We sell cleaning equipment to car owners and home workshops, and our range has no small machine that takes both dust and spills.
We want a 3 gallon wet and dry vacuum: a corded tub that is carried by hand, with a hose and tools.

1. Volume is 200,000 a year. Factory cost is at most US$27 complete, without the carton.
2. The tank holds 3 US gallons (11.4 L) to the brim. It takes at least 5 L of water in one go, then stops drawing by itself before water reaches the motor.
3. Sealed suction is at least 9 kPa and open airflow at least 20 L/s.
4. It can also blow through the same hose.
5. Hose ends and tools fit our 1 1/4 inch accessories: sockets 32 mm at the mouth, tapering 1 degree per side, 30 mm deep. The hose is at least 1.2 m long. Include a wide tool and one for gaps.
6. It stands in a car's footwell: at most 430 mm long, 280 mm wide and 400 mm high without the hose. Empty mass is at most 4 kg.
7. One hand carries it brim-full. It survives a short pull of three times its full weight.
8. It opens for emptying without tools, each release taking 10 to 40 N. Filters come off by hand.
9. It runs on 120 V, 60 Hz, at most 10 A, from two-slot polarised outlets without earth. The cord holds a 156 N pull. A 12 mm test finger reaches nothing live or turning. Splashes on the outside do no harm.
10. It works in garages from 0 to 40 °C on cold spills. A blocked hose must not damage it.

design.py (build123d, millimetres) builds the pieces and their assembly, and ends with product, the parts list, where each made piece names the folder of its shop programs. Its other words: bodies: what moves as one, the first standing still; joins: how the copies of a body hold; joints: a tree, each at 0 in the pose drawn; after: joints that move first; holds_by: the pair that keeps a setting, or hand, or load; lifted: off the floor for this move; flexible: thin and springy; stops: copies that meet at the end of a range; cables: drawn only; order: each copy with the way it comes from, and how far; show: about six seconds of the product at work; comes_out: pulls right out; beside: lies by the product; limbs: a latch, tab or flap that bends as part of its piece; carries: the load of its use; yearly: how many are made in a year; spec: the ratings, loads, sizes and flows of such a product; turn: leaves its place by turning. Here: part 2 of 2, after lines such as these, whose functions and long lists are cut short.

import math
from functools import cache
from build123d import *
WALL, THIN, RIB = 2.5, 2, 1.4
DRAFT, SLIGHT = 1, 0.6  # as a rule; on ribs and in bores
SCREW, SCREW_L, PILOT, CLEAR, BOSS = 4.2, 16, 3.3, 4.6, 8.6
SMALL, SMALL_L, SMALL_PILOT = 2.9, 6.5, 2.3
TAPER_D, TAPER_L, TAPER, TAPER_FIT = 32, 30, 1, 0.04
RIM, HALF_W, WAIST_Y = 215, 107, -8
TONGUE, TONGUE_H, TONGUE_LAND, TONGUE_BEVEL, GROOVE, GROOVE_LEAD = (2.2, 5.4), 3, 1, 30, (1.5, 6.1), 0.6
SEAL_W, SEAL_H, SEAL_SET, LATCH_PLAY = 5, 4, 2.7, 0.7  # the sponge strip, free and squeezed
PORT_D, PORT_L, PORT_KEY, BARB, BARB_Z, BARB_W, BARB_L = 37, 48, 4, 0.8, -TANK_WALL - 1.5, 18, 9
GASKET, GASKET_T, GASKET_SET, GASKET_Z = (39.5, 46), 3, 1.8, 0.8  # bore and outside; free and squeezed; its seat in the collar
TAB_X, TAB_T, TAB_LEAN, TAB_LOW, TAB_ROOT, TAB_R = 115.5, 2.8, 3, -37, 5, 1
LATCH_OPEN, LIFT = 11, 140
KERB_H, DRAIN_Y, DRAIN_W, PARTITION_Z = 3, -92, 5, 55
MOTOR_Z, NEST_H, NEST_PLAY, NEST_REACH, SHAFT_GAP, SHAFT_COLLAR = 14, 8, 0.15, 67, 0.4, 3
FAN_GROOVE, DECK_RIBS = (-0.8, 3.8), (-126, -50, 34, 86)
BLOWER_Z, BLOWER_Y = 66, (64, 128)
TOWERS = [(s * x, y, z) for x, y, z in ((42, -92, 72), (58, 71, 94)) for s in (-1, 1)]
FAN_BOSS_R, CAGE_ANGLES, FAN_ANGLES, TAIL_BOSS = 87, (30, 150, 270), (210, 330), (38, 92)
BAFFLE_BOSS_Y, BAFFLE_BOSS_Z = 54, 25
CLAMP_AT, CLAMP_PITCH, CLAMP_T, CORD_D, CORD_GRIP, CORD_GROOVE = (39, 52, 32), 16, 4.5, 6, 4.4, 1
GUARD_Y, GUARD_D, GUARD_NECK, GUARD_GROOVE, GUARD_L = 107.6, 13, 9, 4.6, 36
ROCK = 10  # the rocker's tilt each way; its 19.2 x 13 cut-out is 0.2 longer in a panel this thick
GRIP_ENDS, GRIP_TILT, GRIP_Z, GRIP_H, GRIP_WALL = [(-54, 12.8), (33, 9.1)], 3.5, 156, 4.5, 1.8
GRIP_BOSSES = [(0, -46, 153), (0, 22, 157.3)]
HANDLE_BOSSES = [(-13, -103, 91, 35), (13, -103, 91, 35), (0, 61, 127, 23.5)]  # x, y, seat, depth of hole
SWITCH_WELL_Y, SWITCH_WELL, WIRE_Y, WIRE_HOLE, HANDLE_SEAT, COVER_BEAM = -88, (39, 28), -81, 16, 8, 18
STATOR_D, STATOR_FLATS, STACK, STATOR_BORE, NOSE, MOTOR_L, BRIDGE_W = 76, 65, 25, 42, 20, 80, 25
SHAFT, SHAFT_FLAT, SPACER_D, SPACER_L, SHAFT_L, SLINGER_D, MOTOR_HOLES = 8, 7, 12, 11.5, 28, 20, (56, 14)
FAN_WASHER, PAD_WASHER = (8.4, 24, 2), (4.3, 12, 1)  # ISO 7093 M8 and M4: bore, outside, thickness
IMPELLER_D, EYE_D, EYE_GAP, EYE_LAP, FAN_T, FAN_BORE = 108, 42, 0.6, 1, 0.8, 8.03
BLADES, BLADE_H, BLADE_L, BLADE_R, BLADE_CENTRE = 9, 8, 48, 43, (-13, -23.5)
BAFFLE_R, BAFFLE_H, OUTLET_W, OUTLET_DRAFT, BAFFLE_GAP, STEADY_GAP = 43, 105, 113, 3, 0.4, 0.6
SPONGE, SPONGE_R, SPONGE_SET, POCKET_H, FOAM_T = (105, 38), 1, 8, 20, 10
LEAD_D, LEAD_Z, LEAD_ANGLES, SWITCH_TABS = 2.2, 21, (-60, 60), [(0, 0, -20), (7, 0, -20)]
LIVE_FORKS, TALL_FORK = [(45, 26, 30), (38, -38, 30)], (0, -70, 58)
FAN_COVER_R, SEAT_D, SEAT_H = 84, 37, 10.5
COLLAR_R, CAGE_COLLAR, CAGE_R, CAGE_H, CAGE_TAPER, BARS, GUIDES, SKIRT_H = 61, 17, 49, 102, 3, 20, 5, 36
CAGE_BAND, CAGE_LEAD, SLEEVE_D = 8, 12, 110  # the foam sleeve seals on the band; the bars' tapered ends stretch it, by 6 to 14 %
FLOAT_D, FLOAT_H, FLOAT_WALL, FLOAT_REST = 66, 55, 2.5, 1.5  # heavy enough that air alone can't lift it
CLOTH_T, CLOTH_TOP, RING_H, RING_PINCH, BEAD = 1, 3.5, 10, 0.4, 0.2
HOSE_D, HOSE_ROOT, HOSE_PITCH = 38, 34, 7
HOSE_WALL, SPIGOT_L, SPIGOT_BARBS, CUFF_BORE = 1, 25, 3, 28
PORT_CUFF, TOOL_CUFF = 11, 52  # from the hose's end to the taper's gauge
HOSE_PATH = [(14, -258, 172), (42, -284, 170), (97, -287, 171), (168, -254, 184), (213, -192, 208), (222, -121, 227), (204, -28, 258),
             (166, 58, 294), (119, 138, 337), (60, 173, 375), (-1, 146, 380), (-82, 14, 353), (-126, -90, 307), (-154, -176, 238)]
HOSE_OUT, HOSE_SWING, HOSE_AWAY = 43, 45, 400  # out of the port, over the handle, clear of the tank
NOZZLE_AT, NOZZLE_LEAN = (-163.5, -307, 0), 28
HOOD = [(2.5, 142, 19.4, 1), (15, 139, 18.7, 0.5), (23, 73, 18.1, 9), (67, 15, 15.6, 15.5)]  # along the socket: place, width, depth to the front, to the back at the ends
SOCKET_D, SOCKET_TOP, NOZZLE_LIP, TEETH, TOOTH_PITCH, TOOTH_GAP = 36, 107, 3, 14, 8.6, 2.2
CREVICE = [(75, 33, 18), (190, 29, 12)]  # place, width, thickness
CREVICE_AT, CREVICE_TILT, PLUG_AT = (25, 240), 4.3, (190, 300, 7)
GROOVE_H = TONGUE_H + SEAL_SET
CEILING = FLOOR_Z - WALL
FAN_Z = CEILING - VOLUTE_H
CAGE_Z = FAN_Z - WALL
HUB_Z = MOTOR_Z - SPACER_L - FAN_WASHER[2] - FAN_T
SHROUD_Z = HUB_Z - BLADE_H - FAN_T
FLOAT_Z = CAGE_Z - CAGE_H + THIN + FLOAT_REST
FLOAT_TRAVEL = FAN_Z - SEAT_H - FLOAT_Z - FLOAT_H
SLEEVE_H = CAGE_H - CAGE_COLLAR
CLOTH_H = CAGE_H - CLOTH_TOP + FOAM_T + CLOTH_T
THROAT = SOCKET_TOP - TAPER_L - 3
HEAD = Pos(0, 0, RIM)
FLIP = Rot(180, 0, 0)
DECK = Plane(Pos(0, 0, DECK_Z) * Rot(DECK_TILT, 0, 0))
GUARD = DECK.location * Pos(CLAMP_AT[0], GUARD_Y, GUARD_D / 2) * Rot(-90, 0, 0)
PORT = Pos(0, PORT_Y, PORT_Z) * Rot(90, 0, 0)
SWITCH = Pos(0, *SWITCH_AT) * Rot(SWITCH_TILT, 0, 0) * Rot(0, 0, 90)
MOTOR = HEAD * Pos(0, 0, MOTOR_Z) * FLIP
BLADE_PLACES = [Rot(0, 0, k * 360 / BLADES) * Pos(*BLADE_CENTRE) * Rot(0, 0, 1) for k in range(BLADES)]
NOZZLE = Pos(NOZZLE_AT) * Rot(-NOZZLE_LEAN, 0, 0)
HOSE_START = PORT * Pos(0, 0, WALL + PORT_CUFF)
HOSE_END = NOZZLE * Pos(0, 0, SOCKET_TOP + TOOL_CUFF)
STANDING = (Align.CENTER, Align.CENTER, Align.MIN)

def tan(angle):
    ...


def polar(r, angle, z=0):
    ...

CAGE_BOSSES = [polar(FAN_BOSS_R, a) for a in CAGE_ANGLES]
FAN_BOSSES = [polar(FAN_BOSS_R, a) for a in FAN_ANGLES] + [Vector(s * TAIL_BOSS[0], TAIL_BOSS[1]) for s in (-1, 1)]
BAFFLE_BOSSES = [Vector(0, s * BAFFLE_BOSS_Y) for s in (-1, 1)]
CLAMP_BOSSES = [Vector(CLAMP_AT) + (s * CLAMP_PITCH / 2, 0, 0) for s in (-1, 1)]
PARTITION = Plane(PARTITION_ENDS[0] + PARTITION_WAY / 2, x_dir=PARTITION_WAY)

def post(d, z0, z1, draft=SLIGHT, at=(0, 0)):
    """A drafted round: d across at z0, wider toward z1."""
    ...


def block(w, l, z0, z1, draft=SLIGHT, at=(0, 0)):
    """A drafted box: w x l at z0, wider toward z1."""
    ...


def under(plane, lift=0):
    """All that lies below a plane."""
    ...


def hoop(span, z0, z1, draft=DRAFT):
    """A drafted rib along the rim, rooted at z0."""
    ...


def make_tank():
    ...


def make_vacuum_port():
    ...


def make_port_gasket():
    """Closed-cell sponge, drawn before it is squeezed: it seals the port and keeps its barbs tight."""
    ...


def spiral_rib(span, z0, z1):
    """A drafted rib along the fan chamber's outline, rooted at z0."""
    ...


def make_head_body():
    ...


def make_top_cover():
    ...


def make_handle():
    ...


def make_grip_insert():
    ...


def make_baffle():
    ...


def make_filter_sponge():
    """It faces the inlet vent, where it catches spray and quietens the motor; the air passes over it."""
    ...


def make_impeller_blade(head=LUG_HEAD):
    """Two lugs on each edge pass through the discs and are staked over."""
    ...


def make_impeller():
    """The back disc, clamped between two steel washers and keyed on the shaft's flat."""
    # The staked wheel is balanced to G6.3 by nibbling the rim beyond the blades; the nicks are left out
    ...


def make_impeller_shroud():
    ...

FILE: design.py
@cache
def make_fan_cover():
    with BuildPart() as plate:
        with BuildSketch() as outline:
            Circle(FAN_COVER_R)
            with Locations((0, TAIL_BOSS[1] - 20)):
                RectangleRounded(2 * TAIL_BOSS[0] + 14, 58, 7)
            with Locations(*CAGE_BOSSES, *FAN_BOSSES[:2]):
                Circle(7)
            fillet(outline.vertices().filter_by(lambda v: abs(Vector(v).length - FAN_COVER_R) < 0.01 and abs(v.Y) > 1), 3)
        extrude(amount=-WALL)
        add([spiral_rib(span, 0, SEAL_H) for span in ((FAN_GROOVE[0] - RIB, FAN_GROOVE[0]), (FAN_GROOVE[1], FAN_GROOVE[1] + RIB))])  # groove for the seal
        add(post(2 * (COLLAR_R - WALL), -WALL, -SEAT_H, -DRAFT) - post(2 * (COLLAR_R - WALL - THIN), -WALL, -SEAT_H, DRAFT))  # spigot for the cage
        with PolarLocations((COLLAR_R + SEAT_D / 2 - WALL) / 2, 12):
            add(block(COLLAR_R - SEAT_D / 2 - WALL - THIN, RIB, 1 - SEAT_H, -WALL, DRAFT))
        add(post(SEAT_D + 2 * THIN, -SEAT_H, -WALL, DRAFT))  # the float's seat
        top = SHROUD_Z - FAN_Z + FAN_T + EYE_LAP
        add(post(EYE_D - 2 * EYE_GAP, top, 0))  # a collar runs in the impeller's eye, so that little air goes round again
        add(post(SEAT_D, -SEAT_H, top), mode=Mode.SUBTRACT)
        with Locations(*CAGE_BOSSES, *FAN_BOSSES[2:]):
            Hole(CLEAR / 2 + 0.2)
        with Locations(*FAN_BOSSES[:2]):  # these two centre the collar
            Hole(CLEAR / 2)
    return plate.part


def cage_radius(z):
    return CAGE_R + (z + CAGE_COLLAR) * tan(CAGE_TAPER)

def cage_slots():
    """The slots between the bars, which run out at the floor."""
    rings = []
    for z, bar in ((-CAGE_H - 1, 4), (-CAGE_COLLAR - CAGE_BAND, 6)):
        r = cage_radius(z) - 0.4
        half = (r + 1) * math.pi / BARS - bar / 2
        rings.append(Wire.make_polygon([(r, -half, z), (r + 5, -half - 1, z), (r + 5, half + 1, z), (r, half, z)]))
    return [Rot(0, 0, (k + 0.5) * 360 / BARS) * Solid.make_loft(rings, ruled=True) for k in range(BARS)]


@cache
def make_filter_cage():
    floor, skirt, step = THIN - CAGE_H, THIN - CAGE_H + SKIRT_H, THIN - CAGE_COLLAR
    on = lambda grow, z: (cage_radius(z) + grow, z)
    guide = block(20, 2.6, floor, -CAGE_COLLAR - 4, -SLIGHT, (FLOAT_D / 2 + 10.8, 0)) & post(2 * cage_radius(floor) + 2, floor, 0, CAGE_TAPER)
    bead = [(COLLAR_R - 0.3, -CAGE_COLLAR), (COLLAR_R + BEAD, 1.2 - CAGE_COLLAR), (COLLAR_R, step)]  # keeps the clamp ring on
    with BuildPart() as cage:
        with BuildSketch(Plane.XZ):
            Polygon((0, -CAGE_H), on(0.4, -CAGE_H), on(WALL, CAGE_LEAD - CAGE_H), on(WALL, -CAGE_COLLAR), *bead, (COLLAR_R + 0.15, -WALL), (COLLAR_R + 0.15, 0),
                    (COLLAR_R - WALL + 0.3, 0), (COLLAR_R - WALL, step), on(0, step), on(0, skirt), on(-WALL, skirt), on(-WALL, floor), (0, floor), align=None)
        revolve(axis=Axis.Z)
        add(cage_slots(), mode=Mode.SUBTRACT)
        with BuildSketch() as flange:
            RegularPolygon(FAN_BOSS_R + 15, 3, rotation=CAGE_ANGLES[0])
            fillet(flange.vertices(), 7.5)
            Circle(COLLAR_R + 6)
            Circle(COLLAR_R - 1, mode=Mode.SUBTRACT)
            with Locations(*CAGE_BOSSES):
                Circle(CLEAR / 2 + 0.2, mode=Mode.SUBTRACT)
        extrude(amount=-WALL)
        with PolarLocations(0, GUIDES):  # guides and feet for the float
            add([guide, block(7, 1.6, floor, floor + FLOAT_REST, -DRAFT, (FLOAT_D / 2 - 2, 0))])
        with BuildSketch(Plane.XY.offset(floor)), PolarLocations(FLOAT_D / 2 + 4, GUIDES, 180 / GUIDES):  # weep holes
            Circle(1.5)
        extrude(amount=-THIN, mode=Mode.SUBTRACT)
    return cage.part


@cache
def make_float():
    with BuildPart() as cup:
        add(post(FLOAT_D, 0, FLOAT_H, -DRAFT))
        fillet(cup.edges().sort_by(Axis.Z)[-1], 5)
        offset(amount=-FLOAT_WALL, openings=cup.faces().sort_by(Axis.Z)[0])
    return cup.part


def make_foam_filter():
    """The sleeve, at its size before it is stretched over the cage."""
    with BuildPart() as sleeve:
        with BuildSketch(Plane.XZ):
            with Locations(((SLEEVE_D - FOAM_T) / 2, SLEEVE_H / 2)):
                Rectangle(FOAM_T, SLEEVE_H)
        revolve(axis=Axis.Z)
    return sleeve.part


def make_foam_filter_base():
    """It closes the sleeve, so that no air goes round the foam."""
    with BuildPart() as base:
        Cylinder(SLEEVE_D / 2, FOAM_T, align=STANDING)
    return base.part


def make_cloth_filter():
    """A strip closed by a flat seam, so that the ring pinches one layer all round."""
    return washer(2 * COLLAR_R, 2 * (COLLAR_R + CLOTH_T), CLOTH_H)


def make_cloth_filter_base():
    """A disc, overlocked to the strip's lower edge."""
    with BuildPart() as base:
        Cylinder(COLLAR_R, CLOTH_T, align=STANDING)
    return base.part


def make_clamp_ring():
    r = COLLAR_R + CLOTH_T - RING_PINCH
    with BuildPart() as ring:
        with BuildSketch(Plane.XZ):
            Polygon((r, 0), (r + 5, 0), (r + 5, THIN), (r + WALL, THIN), (r + WALL - 0.2, RING_H), (r + 0.9, RING_H), (r + 0.1, RING_H - 2), align=None)
        revolve(axis=Axis.Z)
    return ring.part


def cord_groove():
    return Pos(0, 0, CORD_GROOVE - CORD_D / 2) * Rot(90, 0, 0) * post(CORD_D, -10, 10, 0)


def make_cord_clamp():
    with BuildPart() as bar:
        with BuildSketch():
            SlotCenterToCenter(CLAMP_PITCH, BOSS + 1)
        extrude(amount=CLAMP_T, taper=2)
        add(cord_groove(), mode=Mode.SUBTRACT)
        for s in (-1, 1):
            add(post(CLEAR, CLAMP_T, 0, DRAFT, (s * CLAMP_PITCH / 2, 0)), mode=Mode.SUBTRACT)
    return bar.part


# ---------------------------------------------------------------- hose and tools
def cuff(length):
    """Barbed spigot for the hose above z = 0, a collar, then the taper, which runs on past its gauge so that it always wedges."""
    tip, spigot = -length - TAPER_L, HOSE_ROOT - 2 * HOSE_WALL + 0.08
    with BuildPart() as tube:
        add([post(spigot, 0, SPIGOT_L, 0), post(HOSE_D - 1, 0, -THIN, -SLIGHT)])
        add(post(TAPER_D + TAPER_FIT - 2 * TAPER_L * tan(TAPER), tip, -THIN, TAPER))
        chamfer([tube.edges().filter_by(GeomType.CIRCLE).sort_by(Axis.Z)[k] for k in (0, -1)], 0.6)
        with BuildSketch(Plane.XZ):  # each barb snaps in behind a root of the hose
            with Locations(*[(spigot / 2, (k + 1) * HOSE_PITCH - 1.15) for k in range(SPIGOT_BARBS)]):
                Polygon((-1, 0), (BARB - 0.05, 0), (BARB - 0.05, 0.5), (0, 3), (-1, 3), align=None)
        revolve(axis=Axis.Z)
        waist = CUFF_BORE - (SPIGOT_L + length / 2) * 2 * tan(SLIGHT)
        add([post(CUFF_BORE, SPIGOT_L, -length / 2, -SLIGHT), post(waist, -length / 2, tip, SLIGHT)], mode=Mode.SUBTRACT)
    return tube.part


def make_port_cuff():
    return cuff(PORT_CUFF)


def make_tool_cuff():
    return cuff(TOOL_CUFF)


def hose_line():
    ends = [[(place * Pos(0, 0, z)).position for z in (0, SPIGOT_L + 5)] for place in (HOSE_START, HOSE_END)]
    ways = [(b - a).normalized() for a, b in ends]
    return Wire([Edge.make_line(*ends[0]), Edge.make_spline([ends[0][1], *HOSE_PATH, ends[1][1]], [ways[0], -ways[1]], scale=False), Edge.make_line(*ends[1][::-1])])

@cache
def make_hose():
    line = hose_line()
    length = line.length
    ribs = round(length / HOSE_PITCH)
    stations = sorted([((k + f) * length / (ribs + 0.45), d) for k in range(ribs + 1) for f, d in ((0, HOSE_D), (0.45, HOSE_D), (0.725, HOSE_ROOT))])[:-1]
    across, outside, inside = Vector(0, 0, -1), [], []
    for s, d in stations:
        at, way = line.position_at(min(s / length, 1)), line.tangent_at(min(s / length, 1))
        across = (across - way * across.dot(way)).normalized()
        plane = Plane(at, x_dir=across, z_dir=way)
        outside.append(Edge.make_circle(d / 2, plane))
        inside.append(Edge.make_circle(d / 2 - HOSE_WALL, plane))
    rings = outside + inside[::-1] + outside[:1]
    return Solid(Shell([Face.make_surface_from_curves(a, b) for a, b in zip(rings, rings[1:])])).fix()


MOUTH = Plane(Rot(NOZZLE_LEAN, 0, 0))
SLANT = math.cos(math.radians(NOZZLE_LEAN))


def hood(rows, grow):
    """A solid through sections that lie parallel to the floor: straight in front, tapering to the ends at the back."""
    rings = []
    for z, w, front, back in rows:
        x, front, back = w / 2 + grow, (front + grow) / SLANT, (back + grow) / SLANT
        half = [(x, -front), (x, back), (min(x / 2, 12), front)]
        rings.append(Pos(0, 0, z) * MOUTH.location * Wire.make_polygon(half + [(-x, y) for x, y in half[::-1]]))
    return Solid.make_loft(rings, ruled=True)


def lip_notches():
    """The gaps between the teeth, which let air in under the lip."""
    return [MOUTH.location * block(TOOTH_GAP, 60, HOOD[0][0] * SLANT, -1, 10, ((k - TEETH / 2) * TOOTH_PITCH, 0)) for k in range(TEETH + 1)]

@cache
def make_utility_nozzle():
    lip, w, front, back = HOOD[0]
    with BuildPart() as nozzle:
        add(hood([(0, w, front, back), (lip + THIN, w - 0.3, front - 0.15, back - 0.15)], NOZZLE_LIP))
        fillet(nozzle.edges().filter_by(lambda e: e.length < 6 and abs(e.center().X) > w / 2), 4)
        add([hood(HOOD, 0), post(SOCKET_D, SOCKET_TOP, 0) - under(MOUTH, 15)])
        add(hood([(-1, w + 1, front + 0.2, back + 0.2)] + [(z - WALL, *rest) for z, *rest in HOOD[1:]], -THIN), mode=Mode.SUBTRACT)
        add([post(TAPER_D, SOCKET_TOP, THROAT, -TAPER), post(TAPER_D - 2 * (SOCKET_TOP - THROAT) * tan(TAPER), THROAT, -20, 0.9)], mode=Mode.SUBTRACT)
        add(lip_notches(), mode=Mode.SUBTRACT)
    return nozzle.part


def crevice_skin(inset):
    d = SOCKET_D - 2 * inset
    rings = [Pos(0, 0, z) * Wire.make_circle(d / 2 - z * tan(TAPER)) for z in (0, TAPER_L + 3)]
    rings += [Pos(0, 0, z) * Wire.make_ellipse(w / 2 - inset, t / 2 - inset) for z, w, t in CREVICE]
    return Solid.make_loft(rings, ruled=True)


CREVICE_TIP = Plane(Pos(0, 0, CREVICE[-1][0] - 15) * Rot(0, 40, 0))


@cache
def make_crevice_tool():
    with BuildPart() as tool:
        add(crevice_skin(0) & under(CREVICE_TIP))
        add(crevice_skin(THIN), mode=Mode.SUBTRACT)
    return tool.part


# ---------------------------------------------------------------- bought parts
def strip(groove):
    """The span of the sponge strip, which is drawn as sold: wider than its groove, and not yet squeezed."""
    return [(sum(groove) + s * SEAL_W) / 2 for s in (-1, 1)]


def make_rim_seal():
    return hoop(strip(GROOVE), GROOVE_H - SEAL_H, GROOVE_H)


def make_fan_seal():
    return spiral_rib(strip(FAN_GROOVE), 0, SEAL_H)


def make_motor_bridges():
    low = -NOSE - STACK
    with BuildPart() as bridges:
        with Locations((0, 0, -2.5), (0, 0, 2.5 - MOTOR_L)):
            Box(STATOR_FLATS, BRIDGE_W, 5)
        for x in (4.5 - STATOR_FLATS / 2, STATOR_FLATS / 2 - 4.5):
            with Locations((x, 0, -NOSE), (x, 0, -MOTOR_L)):
                Box(9, BRIDGE_W, NOSE, align=STANDING)
            with Locations((x, 0, low - NOSE)):
                Box(9, BRIDGE_W, NOSE, align=STANDING)
        with Locations((0, 0, -4), (0, 0, -MOTOR_L - 2)):  # bearing seats
            Cylinder(12, 8)
        with Locations((0, 0, 2.5 - MOTOR_L)):
            Box(16, 68, 5)
        with Locations((0, 25, 12 - MOTOR_L), (0, -25, 12 - MOTOR_L)):  # brush holders
            Box(11, 22, 14)
        with GridLocations(*MOTOR_HOLES, 2, 2):
            Cylinder(2, 20, mode=Mode.SUBTRACT)
        Hole(SHAFT / 2 + 0.05)
    return bridges.part


def make_motor_coils():
    with BuildPart() as coils:
        with BuildSketch(Plane.XY.offset(-NOSE - STACK / 2)):
            Circle(32)
            Circle(STATOR_BORE / 2 + 2, mode=Mode.SUBTRACT)
            Rectangle(STATOR_D, BRIDGE_W + 2, mode=Mode.SUBTRACT)
        extrude(amount=STACK / 2 + 14, both=True)
        with Locations((0, 0, -NOSE - STACK / 2)):
            Box(30, STATOR_D, STACK, mode=Mode.SUBTRACT)
    return coils.part


def make_motor_stator():
    with BuildPart() as stator:
        with BuildSketch(Plane.XY.offset(-NOSE)):
            Circle(STATOR_D / 2)
            Rectangle(STATOR_FLATS, STATOR_D, mode=Mode.INTERSECT)
            Circle(STATOR_BORE / 2, mode=Mode.SUBTRACT)
        extrude(amount=-STACK)
        add(make_motor_coils(), mode=Mode.SUBTRACT)
    return stator.part


def make_motor_rotor():
    with BuildPart() as rotor:
        add([post(SHAFT, -MOTOR_L - 16, SHAFT_L, 0), post(SPACER_D, 0.2, SPACER_L, 0)])
        add(post(SLINGER_D, 1, 2, 0))  # the slinger throws damp off before the bearing
        with Locations((SHAFT_FLAT + 0.01, 0, SPACER_L)):
            Box(SHAFT, SHAFT, SHAFT_L, align=STANDING, mode=Mode.SUBTRACT)
        with Locations((0, 0, -NOSE - STACK / 2)):  # armature and its winding heads
            Cylinder(STATOR_BORE / 2 - 0.5, STACK)
            Cylinder(17.5, STACK + 20)
        with Locations((0, 0, 14 - MOTOR_L)):  # commutator
            Cylinder(13, 16)
        with Locations((0, 0, -MOTOR_L - 12)):  # cooling fan
            Cylinder(SHAFT, 9)
            with PolarLocations(18, 9):
                Box(27, 1.5, 8)
        with Locations((0, 0, -MOTOR_L - 8.5)):
            Cylinder(32, 1.5)
    return rotor.part


def make_switch_housing():  # 21 x 15 rocker switch
    with BuildPart() as housing:
        Box(21, 15, 2, align=STANDING)
        fillet(housing.edges().filter_by(Axis.Z), 1)
        chamfer(housing.faces().sort_by(Axis.Z)[-1].edges(), 0.5)
        with Locations((0, 0, -12.5)):
            Box(18.9, 12.7, 12.5, align=STANDING)
        with BuildSketch(Plane.XZ):  # snap wedges
            Polygon((9.4, -1.3), (10.15, -2.9), (9.4, -8), align=None)
            mirror(about=Plane.YZ)
        extrude(amount=2.9, both=True)
        with Locations((0, 0, -4.6)):
            Box(16.9, 11.3, 10, align=STANDING, mode=Mode.SUBTRACT)
        with Locations(Pos(0, 0, 1) * Rot(90, 0, 0)):
            Cylinder(0.65, 12.2, mode=Mode.SUBTRACT)
        with Locations(*SWITCH_TABS):
            Box(0.8, 4.8, 7.5, align=STANDING)
    return housing.part


def make_switch_rocker():
    r = 8.3
    with BuildPart() as rocker:
        with BuildSketch(Plane.XZ):
            Circle(r)
            Polygon((0, 1.3), (r, 1.3 + r * tan(ROCK)), (r, -2), (-r, -2), (-r, 1.3 + r * tan(ROCK)), align=None, mode=Mode.INTERSECT)
        extrude(amount=5.5, both=True)
        Cylinder(0.6, 12.1, rotation=(90, 0, 0))
    return rocker.part


def make_cord_guard():
    flange, neck, bore, groove = GUARD_D / 2, GUARD_NECK / 2, CORD_D / 2, GUARD_GROOVE / 2
    with BuildPart() as sleeve:
        with BuildSketch(Plane.XZ):
            Polygon((bore, -groove - 3), (flange, -groove - 3), (flange, -groove), (neck, -groove), (neck, groove), (flange, groove), (flange, groove + 3),
                    (neck + 0.5, groove + 3), (bore + 1, GUARD_L), (bore, GUARD_L), align=None)
        revolve(axis=Axis.Z)
    return sleeve.part


def make_plug_body():  # NEMA 1-15P
    with BuildPart() as plug:
        for z, w, d in ((0, 23, 14), (5, 23, 14), (20, 13, 11), (35, 8.5, 8)):
            with BuildSketch(Plane.XY.offset(z)):
                RectangleRounded(w, d, 0.3 * d)
        loft(ruled=True)
    return plug.part


def make_plug_blades():
    with BuildPart() as contacts:
        for x, wide in ((-6.35, 7.94), (6.35, 6.35)):
            with Locations((x, 0, -16.7)):
                Box(1.52, wide, 16.7, align=STANDING)
    return contacts.part


def pan_screw(d, length, head_d, head_h, point):
    with BuildPart() as screw:
        with BuildSketch(Plane.XZ):
            Polygon((0, -length), (d / 2 - point / 2, -length), (d / 2, point - length), (d / 2, 0),
                    (head_d / 2, 0), (head_d / 2, 0.55 * head_h), (0.32 * head_d, head_h), (0, head_h), align=None)
        revolve(axis=Axis.Z)
        with Locations((0, 0, head_h)), PolarLocations(0, 2, angular_range=180):
            Box(0.5 * head_d, 0.12 * head_d, head_h, mode=Mode.SUBTRACT)
    return screw.part


def washer(bore, d, thick):
    with BuildPart() as ring:
        Cylinder(d / 2, thick, align=STANDING)
        Hole(bore / 2)
    return ring.part


def make_lock_nut():
    with BuildPart() as nut:
        with BuildSketch():
            RegularPolygon(6.5, 6, major_radius=False)
        extrude(amount=6.8)
        Cylinder(6, 9.2, align=STANDING)
        Hole(SHAFT / 2)
    return nut.part


if __name__ == "__main__":
    screw, small, machine = pan_screw(SCREW, SCREW_L, 8, 3.5, 3.4), pan_screw(SMALL, SMALL_L, 5.5, 2.4, 2.3), pan_screw(4, 16, 8, 3.1, 0.5)
    upward = lambda x, y, z: HEAD * Pos(x, y, z) * FLIP
    crevice = Rot(0, 0, 150) * Rot(90 + CREVICE_TILT, 0, 0)
    crevice = Pos(*CREVICE_AT, -(crevice * make_crevice_tool()).bounding_box().min.Z) * crevice
    plug, blade = Pos(PLUG_AT) * Rot(90, 0, 0), make_impeller_blade()
    assembly = Compound(children=[
        Pos() * make_tank(),  # Tank-1
        PORT * Pos(0, 0, GASKET_Z - (GASKET_T + GASKET_SET) / 2) * make_port_gasket(),  # Port gasket-1
        PORT * make_vacuum_port(),  # Vacuum port-1
        HEAD * make_head_body(),  # Head body-1
        HEAD * make_rim_seal(),  # Rim seal-1
        HEAD * make_top_cover(),  # Top cover-1
        HEAD * make_handle(),  # Handle-1
        HEAD * make_grip_insert(),  # Grip insert-1
        HEAD * SWITCH * make_switch_housing(),  # Switch housing-1
        HEAD * SWITCH * Pos(0, 0, 1) * Rot(0, -ROCK, 0) * make_switch_rocker(),  # Switch rocker-1
        MOTOR * make_motor_bridges(),  # Motor bridges-1
        MOTOR * make_motor_stator(),  # Motor stator-1
        MOTOR * make_motor_coils(),  # Motor field coils-1
        MOTOR * make_motor_rotor(),  # Motor rotor-1
        HEAD * Pos(0, 0, HUB_Z + FAN_T) * washer(*FAN_WASHER),  # Spacer washer-1
        HEAD * Pos(0, 0, HUB_Z) * make_impeller(),  # Impeller-1
        *[HEAD * Pos(0, 0, HUB_Z - BLADE_H) * place * blade for place in BLADE_PLACES],  # Impeller blade
        HEAD * Pos(0, 0, SHROUD_Z) * make_impeller_shroud(),  # Impeller shroud-1
        upward(0, 0, HUB_Z) * washer(*FAN_WASHER),  # Nut washer-1
        upward(0, 0, HUB_Z - FAN_WASHER[2]) * make_lock_nut(),  # Impeller nut-1
        HEAD * make_baffle(),  # Baffle-1
        HEAD * PARTITION.location * Pos(0, (FOAM_T - SPONGE_SET - RIB) / 2, PARTITION_Z - 1 - SPONGE[1] / 2) * Rot(90, 0, 0) * make_filter_sponge(),  # Filter sponge-1
        HEAD * Pos(CLAMP_AT) * make_cord_clamp(),  # Cord clamp-1
        HEAD * GUARD * make_cord_guard(),  # Cord guard-1
        HEAD * Pos(0, 0, FAN_Z) * make_fan_cover(),  # Fan cover-1
        HEAD * Pos(0, 0, FAN_Z) * make_fan_seal(),  # Fan seal-1
        HEAD * Pos(0, 0, CAGE_Z) * make_filter_cage(),  # Filter cage-1
        HEAD * Pos(0, 0, FLOAT_Z) * make_float(),  # Float-1
        HEAD * Pos(0, 0, CAGE_Z - CAGE_H) * make_foam_filter(),  # Foam filter-1
        HEAD * Pos(0, 0, CAGE_Z - CAGE_H - FOAM_T) * make_foam_filter_base(),  # Foam filter base-1
        HEAD * Pos(0, 0, CAGE_Z - CLOTH_TOP - CLOTH_H) * make_cloth_filter(),  # Cloth filter-1
        HEAD * Pos(0, 0, CAGE_Z - CLOTH_TOP - CLOTH_H) * make_cloth_filter_base(),  # Cloth filter base-1
        HEAD * Pos(0, 0, CAGE_Z - CLOTH_TOP - RING_H - 1) * make_clamp_ring(),  # Clamp ring-1
        Pos() * make_hose(),  # Hose-1
        HOSE_START * make_port_cuff(),  # Port cuff-1
        HOSE_END * make_tool_cuff(),  # Tool cuff-1
        NOZZLE * make_utility_nozzle(),  # Utility nozzle-1
        crevice * make_crevice_tool(),  # Crevice tool-1
        plug * make_plug_body(),  # Plug body-1
        plug * make_plug_blades(),  # Plug blades-1
        *[upward(0, 0, CEILING) * at * washer(*PAD_WASHER) for at in GridLocations(*MOTOR_HOLES, 2, 2)],  # Motor washer
        *[upward(0, 0, CEILING - PAD_WASHER[2]) * at * machine for at in GridLocations(*MOTOR_HOLES, 2, 2)],  # Motor screw with thread lock
        *[upward(at.X, at.Y, CAGE_Z) * screw for at in FAN_BOSSES],  # Fan cover screw
        *[upward(at.X, at.Y, CAGE_Z - WALL) * screw for at in CAGE_BOSSES],  # Cage screw
        *[HEAD * Pos(at.X, at.Y, BAFFLE_BOSS_Z + THIN) * screw for at in BAFFLE_BOSSES],  # Baffle screw
        *[HEAD * Pos(at.X, at.Y, at.Z + CLAMP_T) * screw for at in CLAMP_BOSSES],  # Clamp screw
        *[upward(x, y, z - WALL) * screw for x, y, z in TOWERS],  # Cover screw
        *[upward(x, y, z - WALL) * screw for x, y, z, _ in HANDLE_BOSSES],  # Handle screw
        *[upward(x, y, z - GRIP_WALL) * small for x, y, z in GRIP_BOSSES],  # Grip screw
    ])


def made(folder, material, finish, **more):
    return {"folder": folder, "material": material, "finish": finish, **more}


def copies(*names):
    return [f"{name}-{k + 1}" for name in names for k in range(COUNTS.get(name, 1))]


def put(names, way, travel=50):
    return {"put": copies(names) if isinstance(names, str) else copies(*names), "from": [*way], "travel": travel}


def head(x, y, z, way):
    return "head", (x, y, RIM + z), way


FASTENERS = {"Motor washer": 4, "Motor screw with thread lock": 4, "Fan cover screw": len(FAN_BOSSES), "Cage screw": len(CAGE_BOSSES),
             "Baffle screw": 2, "Clamp screw": 2, "Cover screw": len(TOWERS), "Handle screw": len(HANDLE_BOSSES), "Grip screw": 2}
COUNTS = {**FASTENERS, "Impeller blade": BLADES}
ABOVE, BELOW, AHEAD, BEHIND = (0, 0, 1), (0, 0, -1), (0, -1, 0), (0, 1, 0)
CORD_X, CORD_Z = CLAMP_AT[0], CLAMP_AT[2] + CORD_GROOVE - CORD_GRIP / 2
CORD_END = (CORD_X, CLAMP_AT[1] - 9, CORD_Z)
TO_TAB, FROM_TAB = ([head(*(SWITCH * Pos(at) * Pos(0, 0, z)).position, Plane(SWITCH).z_dir * s) for z in (-14, 1)[::s]] for at, s in zip(SWITCH_TABS, (1, -1)))
COIL_IN, COIL_OUT = ([head(*polar(r, a, LEAD_Z), polar(-1, a)) for r in (BAFFLE_R + 4, BAFFLE_R - 4, 32)] for a in LEAD_ANGLES)
LIVE_RUN = [head(x, y + dy, z, AHEAD) for x, y, z in (*LIVE_FORKS, TALL_FORK) for dy in (3, -3)]
LEADS = [  # 0.4 m of the 1.8 m cord is drawn, and no push-on receptacles
    (CORD_D, "black rubber", [("tank", (PLUG_AT[0], PLUG_AT[1] - 35, PLUG_AT[2]), AHEAD), ("tank", (130, 235, 5), (-1, -1, 0)), ("tank", (70, 215, 70), ABOVE),
                              head(CORD_X, 185, 52, AHEAD), *[head(*(GUARD * Pos(0, 0, z)).position, -DECK.y_dir) for z in (GUARD_L, -6)],
                              head(CORD_X, 62, CORD_Z, AHEAD), head(*CORD_END, AHEAD)]),
    (LEAD_D, "black rubber", [head(*CORD_END, AHEAD), *LIVE_RUN[:2], head(47, 0, 30, AHEAD), *LIVE_RUN[2:4], head(18, -53, 45, (-1, -0.3, 1)), *LIVE_RUN[4:],
                              head(0, WIRE_Y + 3, 95, ABOVE), *TO_TAB]),  # live
    (LEAD_D, "brown rubber", [*FROM_TAB, head(3, WIRE_Y + 4, 98, BELOW), *[head(0, TALL_FORK[1] + dy, TALL_FORK[2] - LEAD_D, BEHIND) for dy in (-3, 3)],
                              head(22, -52, 35, (1, 0, -1)), *COIL_IN]),  # switched live
    (LEAD_D, "white rubber", [head(*CORD_END, AHEAD), head(31, 43, 25, (-1, 0, -0.5)), *COIL_OUT]),  # neutral, pushed on the motor's tab
]
HOSE_OFF = {"hose.slide": HOSE_OUT, "hose.turn": HOSE_SWING}
GREY, BLACK, FAN_ALLOY = "#717171 plastic", "black plastic", "aluminium 5052-H32"
FAN_WASHER_ENTRY = {"bought": "large or penny washer ISO7093 M8, 24 x 2, zinc steel", "material": "mild steel", "finish": "zinc steel", "grams": 6.23}
MOTOR_NAME = "universal motor 120 V 8 A 960 W, 24000 rpm, 76 x 25 stator, double insulated, with cooling fan, slinger, thermal cut-out and suppressor"
SWITCH_NAME = "rectangular rocker switch 21 x 15, cut-out 19.2 x 13, 1-pole, 125 V 16 A, motor rated"
SEAL_NAME = f"closed-cell EPDM sponge strip {SEAL_W} x {SEAL_H}, cut to length"
PLUG_NAME = "polarised two-blade mains plug (NEMA 1-15P), 125 V 10 A, on 1.8 m of two-core SVT cord"
product = {
    "name": "3 gallon wet and dry vacuum",
    "yearly": 200000,
    "pieces": {
        "Tank": made("tank", "PP", GREY),
        "Vacuum port": made("vacuum_port", "PP", GREY),
        "Port gasket": made("port_gasket", "foam", "black rubber"),  # closed-cell EPDM sponge
        "Head body": made("head_body", "PP V0", BLACK),
        "Top cover": made("top_cover", "PP V0", BLACK),
        "Handle": made("handle", "ABS V0", GREY),
        "Grip insert": made("grip_insert", "PP", GREY),
        "Impeller": made("impeller", FAN_ALLOY, "aluminium"),
        "Impeller blade": made("impeller_blade", FAN_ALLOY, "aluminium", set=True),
        "Impeller shroud": made("impeller_shroud", FAN_ALLOY, "aluminium"),
        "Baffle": made("baffle", "PP V0", BLACK),
        "Filter sponge": made("filter_sponge", "foam", "dark grey foam"),  # a flame-retardant grade (UL 94 HF-1)
        "Cord clamp": made("cord_clamp", "PA6", "white plastic"),
        "Fan cover": made("fan_cover", "PP-GF30", BLACK),
        "Filter cage": made("filter_cage", "PP", BLACK),
        "Float": made("float", "PP", "white plastic"),
        "Foam filter": made("foam_filter", "foam", "dark grey foam"),
        "Foam filter base": made("foam_filter_base", "foam", "dark grey foam"),
        "Cloth filter": made("cloth_filter", "fabric", "white fabric"),  # for dust only; both filters are drawn on
        "Cloth filter base": made("cloth_filter_base", "fabric", "white fabric"),
        "Clamp ring": made("clamp_ring", "PP", BLACK),
        "Port cuff": made("port_cuff", "HDPE", BLACK),
        "Tool cuff": made("tool_cuff", "HDPE", BLACK),
        "Utility nozzle": made("utility_nozzle", "PP", BLACK),
        "Crevice tool": made("crevice_tool", "PP", BLACK),

        "Hose": {"bought": "corrugated vacuum hose 1 1/4 inch, cut to length", "material": "LDPE", "finish": BLACK, "grams": 200, "flexible": True},
        "Rim seal": {"bought": SEAL_NAME, "material": "foam", "finish": "black rubber", "grams": 4},
        "Fan seal": {"bought": SEAL_NAME, "material": "foam", "finish": "black rubber", "grams": 2},
        "Switch housing": {"bought": SWITCH_NAME, "material": "pa66", "finish": BLACK, "grams": 3},
        "Switch rocker": {"bought": SWITCH_NAME, "material": "pa66", "finish": BLACK, "grams": 1},
        "Motor bridges": {"bought": MOTOR_NAME, "material": "PBT-GF30 V0", "finish": "beige plastic", "grams": 130,
                          "threads": [{"male": False, "d": 4, "pitch": 0.7, "from": [*at.position], "to": [at.position.X, at.position.Y, -10]}
                                      for at in GridLocations(*MOTOR_HOLES, 2, 2)]},
        "Motor stator": {"bought": MOTOR_NAME, "material": "silicon steel", "finish": "grey steel", "grams": 340},
        "Motor field coils": {"bought": MOTOR_NAME, "material": "copper", "finish": "copper", "grams": 160},
        "Motor rotor": {"bought": MOTOR_NAME, "material": "steel", "finish": "steel", "grams": 420,
                        "threads": [{"male": True, "d": SHAFT, "pitch": 1.25, "from": [0, 0, SHAFT_L], "to": [0, 0, MOTOR_Z - HUB_Z + 0.3]}]},
        "Cord guard": {"bought": "grommet with bend guard for 6 mm cord", "material": "rubber", "finish": "black rubber", "grams": 3},
        "Plug body": {"bought": PLUG_NAME, "material": "pvc", "finish": "black", "grams": 8},
        "Plug blades": {"bought": PLUG_NAME, "material": "brass", "finish": "brass", "grams": 3.5},
        "Spacer washer": FAN_WASHER_ENTRY,
        "Nut washer": FAN_WASHER_ENTRY,

        "Impeller nut": {"bought": "ISO7040 M8"},
        "Motor washer": {"bought": "large or penny washer ISO7093 M4, 12 x 1, zinc steel", "material": "mild steel", "finish": "zinc steel", "grams": 0.77},
        "Motor screw with thread lock": {"bought": "ISO7045 M4x16"},
        "Grip screw": {"bought": "TAPPING 2.9x6.5"},
        **{f"{name} screw": {"bought": "TAPPING 4.2x16"} for name in ("Fan cover", "Cage", "Baffle", "Clamp", "Cover", "Handle")},
    },
    "bodies": {
        "tank": copies("Tank", "Port gasket", "Vacuum port"),
        "hose": copies("Hose", "Port cuff", "Tool cuff"),
        "tool": ["Utility nozzle-1"],
        "head": copies("Head body", "Rim seal", "Top cover", "Handle", "Grip insert", "Switch housing", "Motor bridges", "Motor stator", "Motor field coils",
                       "Baffle", "Filter sponge", "Cord clamp", "Cord guard", "Fan cover", "Fan seal", "Filter cage",
                       "Foam filter", "Foam filter base", "Cloth filter", "Cloth filter base", "Clamp ring", *FASTENERS),
        "rotor": copies("Motor rotor", "Spacer washer", "Impeller", "Impeller blade", "Impeller shroud", "Nut washer", "Impeller nut"),
        "rocker": ["Switch rocker-1"],
        "float": ["Float-1"],
    },
    "joins": [
        ["Vacuum port-1", "Tank-1", "snap"], ["Switch housing-1", "Handle-1", "snap"],
        *[[blade, disc, "stake"] for blade in copies("Impeller blade") for disc in copies("Impeller", "Impeller shroud")],
        ["Hose-1", "Port cuff-1", "snap"], ["Hose-1", "Tool cuff-1", "snap"],
        ["Rim seal-1", "Head body-1", "press"], ["Fan seal-1", "Fan cover-1", "press"],
        ["Filter sponge-1", "Head body-1", "press"],
        ["Foam filter base-1", "Foam filter-1", "glue"], ["Cloth filter base-1", "Cloth filter-1", "sew"],
        ["Foam filter-1", "Filter cage-1", "press"],  # held by its own stretch, and pulled off to wash
        ["Clamp ring-1", "Cloth filter-1", "press"], ["Cloth filter-1", "Filter cage-1", "clamp"],  # a hand pushes the ring over the bead to pinch the cloth; both come off
    ],
    "limbs": [{"name": name, "of": "Head body-1", "box": [[s * (TAB_X + 7) + k * 7.3, WAIST_Y + k * 55, z] for k, z in ((-1, TAB_LOW - 2), (1, TAB_ROOT - 0.5))],
               "at": [s * (TAB_X + TAB_T / 2), WAIST_Y, RIM + TAB_ROOT], "axis": [0, -s, 0], "range": [0, LATCH_OPEN]}
              for name, s in (("right latch", 1), ("left latch", -1))],
    "joints": [
        {"name": "hose", "type": "turn-slide", "on": "tank", "moves": "hose", "at": [0, NOZZLE_AT[1] - 30, 0], "axis": AHEAD, "about": [1, 0, 0],
         "range": {"slide": [0, HOSE_AWAY], "turn": [0, HOSE_SWING]}, "after": HOSE_OFF, "comes_out": True, "holds_by": ["Port cuff-1", "Vacuum port-1"]},
        {"name": "tool", "type": "slide", "on": "hose", "moves": "tool", "at": NOZZLE_AT, "axis": [*-Plane(NOZZLE).z_dir], "range": [0, TAPER_L + 5],
         "lifted": True, "comes_out": True, "holds_by": ["Utility nozzle-1", "Tool cuff-1"]},
        # The latches hold the head down and a hand holds it up; once off it moves freely
        {"name": "lift", "type": "slide", "on": "tank", "moves": "head", "at": [0, 0, RIM], "axis": ABOVE, "range": [0, LIFT], "comes_out": True, "holds_by": "hand",
         "after": {**HOSE_OFF, "left latch": LATCH_OPEN, "right latch": LATCH_OPEN}},
        {"name": "switch", "type": "hinge", "on": "head", "moves": "rocker", "at": [*(HEAD * SWITCH * Pos(0, 0, 1)).position], "axis": [-1, 0, 0], "range": [0, 2 * ROCK],
         "holds_by": ["Switch rocker-1", "Switch housing-1"]},
        {"name": "motor", "type": "hinge", "on": "head", "moves": "rotor", "at": [0, 0, RIM], "axis": [0, 0, 1]},
        {"name": "float", "type": "slide", "on": "head", "moves": "float", "at": [0, 0, RIM + FLOAT_Z], "axis": [0, 0, 1], "range": [0, FLOAT_TRAVEL], "holds_by": "load"},
    ],
    "stops": [{"joint": "float", "at": 0, "between": ["Float-1", "Filter cage-1"]}, {"joint": "float", "at": FLOAT_TRAVEL, "between": ["Float-1", "Fan cover-1"]},
              {"joint": "lift", "at": 0, "between": ["Head body-1", "Tank-1"]}],
    "cables": [{"d": d, "finish": finish, "through": [[body, [*at], [*way]] for body, at, way in run]} for d, finish, run in LEADS],
    "beside": ["Crevice tool-1"],
    "carries": [{"on": ["Tank-1"], "newtons": 115}],
    "spec": {"volts": 120, "watts": 960, "rpm": 24000, "use": "wet", "grams": 3600,
             "flows": [{"of": "air", "bar": 0.12, "in": [*(NOZZLE * Pos(0, 0, 20)).position], "out": [0, BLOWER_Y[1] - 5, RIM + BLOWER_Z],
                        "open": {"float": 0}, "shut": {"float": FLOAT_TRAVEL}, "bore": 25}],  # 0.12 bar of suction, not of pressure
             "loads": [{"on": "Handle-1", "newtons": 450, "way": ABOVE, "at": [0, 0, RIM + GRIP_Z]}, {"on": "Cord clamp-1", "newtons": 156, "way": BEHIND}]},
    "order": [
        {"put": ["Tank-1"]},
        {"group": "port", "steps": [{"put": ["Vacuum port-1"]}, put("Port gasket", BEHIND, 70)]},
        {"put": ["@port"], "from": AHEAD, "travel": 70},
        {"group": "head", "steps": [
            {"put": ["Head body-1"]},
            put(("Motor bridges", "Motor stator", "Motor field coils", "Motor rotor"), ABOVE, 120),
            put("Motor washer", BELOW), put("Motor screw with thread lock", BELOW),
            put("Spacer washer", BELOW),
            {"group": "impeller", "steps": [{"put": ["Impeller-1"]}, put("Impeller blade", BELOW), put("Impeller shroud", BELOW)]},
            {"put": ["@impeller"], "from": BELOW, "travel": 50},
            put("Nut washer", BELOW), put("Impeller nut", BELOW),
            {"group": "fan cover", "steps": [{"put": ["Fan cover-1"]}, put("Fan seal", ABOVE)]},
            {"put": ["@fan cover"], "from": BELOW, "travel": 50},
            put("Fan cover screw", BELOW),
            {"group": "cage", "steps": [{"put": ["Filter cage-1"]}, put("Float", ABOVE, 110)]},
            {"put": ["@cage"], "from": BELOW, "travel": 50},
            put("Cage screw", BELOW),
            put("Cord clamp", ABOVE, 80), put("Clamp screw", ABOVE, 80), put("Cord guard", ABOVE, 80),  # the guard comes threaded on the cord
            put("Filter sponge", ABOVE), put("Baffle", ABOVE, 110),
            put("Baffle screw", ABOVE, 100),
            {"group": "cover", "steps": [
                {"group": "handle", "steps": [{"put": ["Handle-1"]}, put("Grip insert", BELOW), put("Grip screw", BELOW)]},
                {"put": ["Top cover-1"]},
                {"put": ["@handle"], "from": ABOVE, "travel": 40},
                put("Handle screw", BELOW)]},
            {"put": ["@cover"], "from": ABOVE, "travel": 110},
            put("Cover screw", BELOW, 120),
            # The two leads are drawn out through the cut-out as the cover comes down, and pushed on the switch last, so that no slack lies in the head
            put(("Switch housing", "Switch rocker"), Plane(SWITCH).z_dir, 30),
            put("Rim seal", BELOW),
            {"group": "foam", "steps": [{"put": ["Foam filter-1"]}, put("Foam filter base", BELOW)]},
            {"put": ["@foam"], "from": BELOW, "travel": 100},
            {"group": "cloth", "steps": [{"put": ["Cloth filter-1"]}, put("Cloth filter base", BELOW)]},
            {"put": ["@cloth"], "from": BELOW, "travel": 120},
            put("Clamp ring", BELOW, 120)]},
        {"put": ["@head"], "from": ABOVE, "travel": LIFT},
        {"group": "hose", "steps": [{"put": ["Hose-1"]}, put("Port cuff", BEHIND, 30),
                                    put("Tool cuff", -Plane(NOZZLE).z_dir, 30), put("Utility nozzle", -Plane(NOZZLE).z_dir, 35)]},
        {"put": ["@hose"], "from": AHEAD, "travel": HOSE_OUT},
        put("Crevice tool", ABOVE), put(("Plug body", "Plug blades"), ABOVE),
    ],
    "show": [
        {"move": {"switch": 2 * ROCK}, "seconds": 0.6},
        {"move": {"motor": 1440}, "seconds": 1, "steady": True},
        {"move": {"motor": 2880, "float": FLOAT_TRAVEL}, "seconds": 1, "steady": True},
        {"move": {"switch": 0}, "seconds": 0.5},
        {"move": {"hose.slide": HOSE_OUT}, "seconds": 0.6},
        {"move": {"hose.turn": HOSE_SWING, "left latch": LATCH_OPEN, "right latch": LATCH_OPEN}, "seconds": 1},
        {"move": {"lift": LIFT, "float": 0}, "seconds": 1.3},
    ],
}
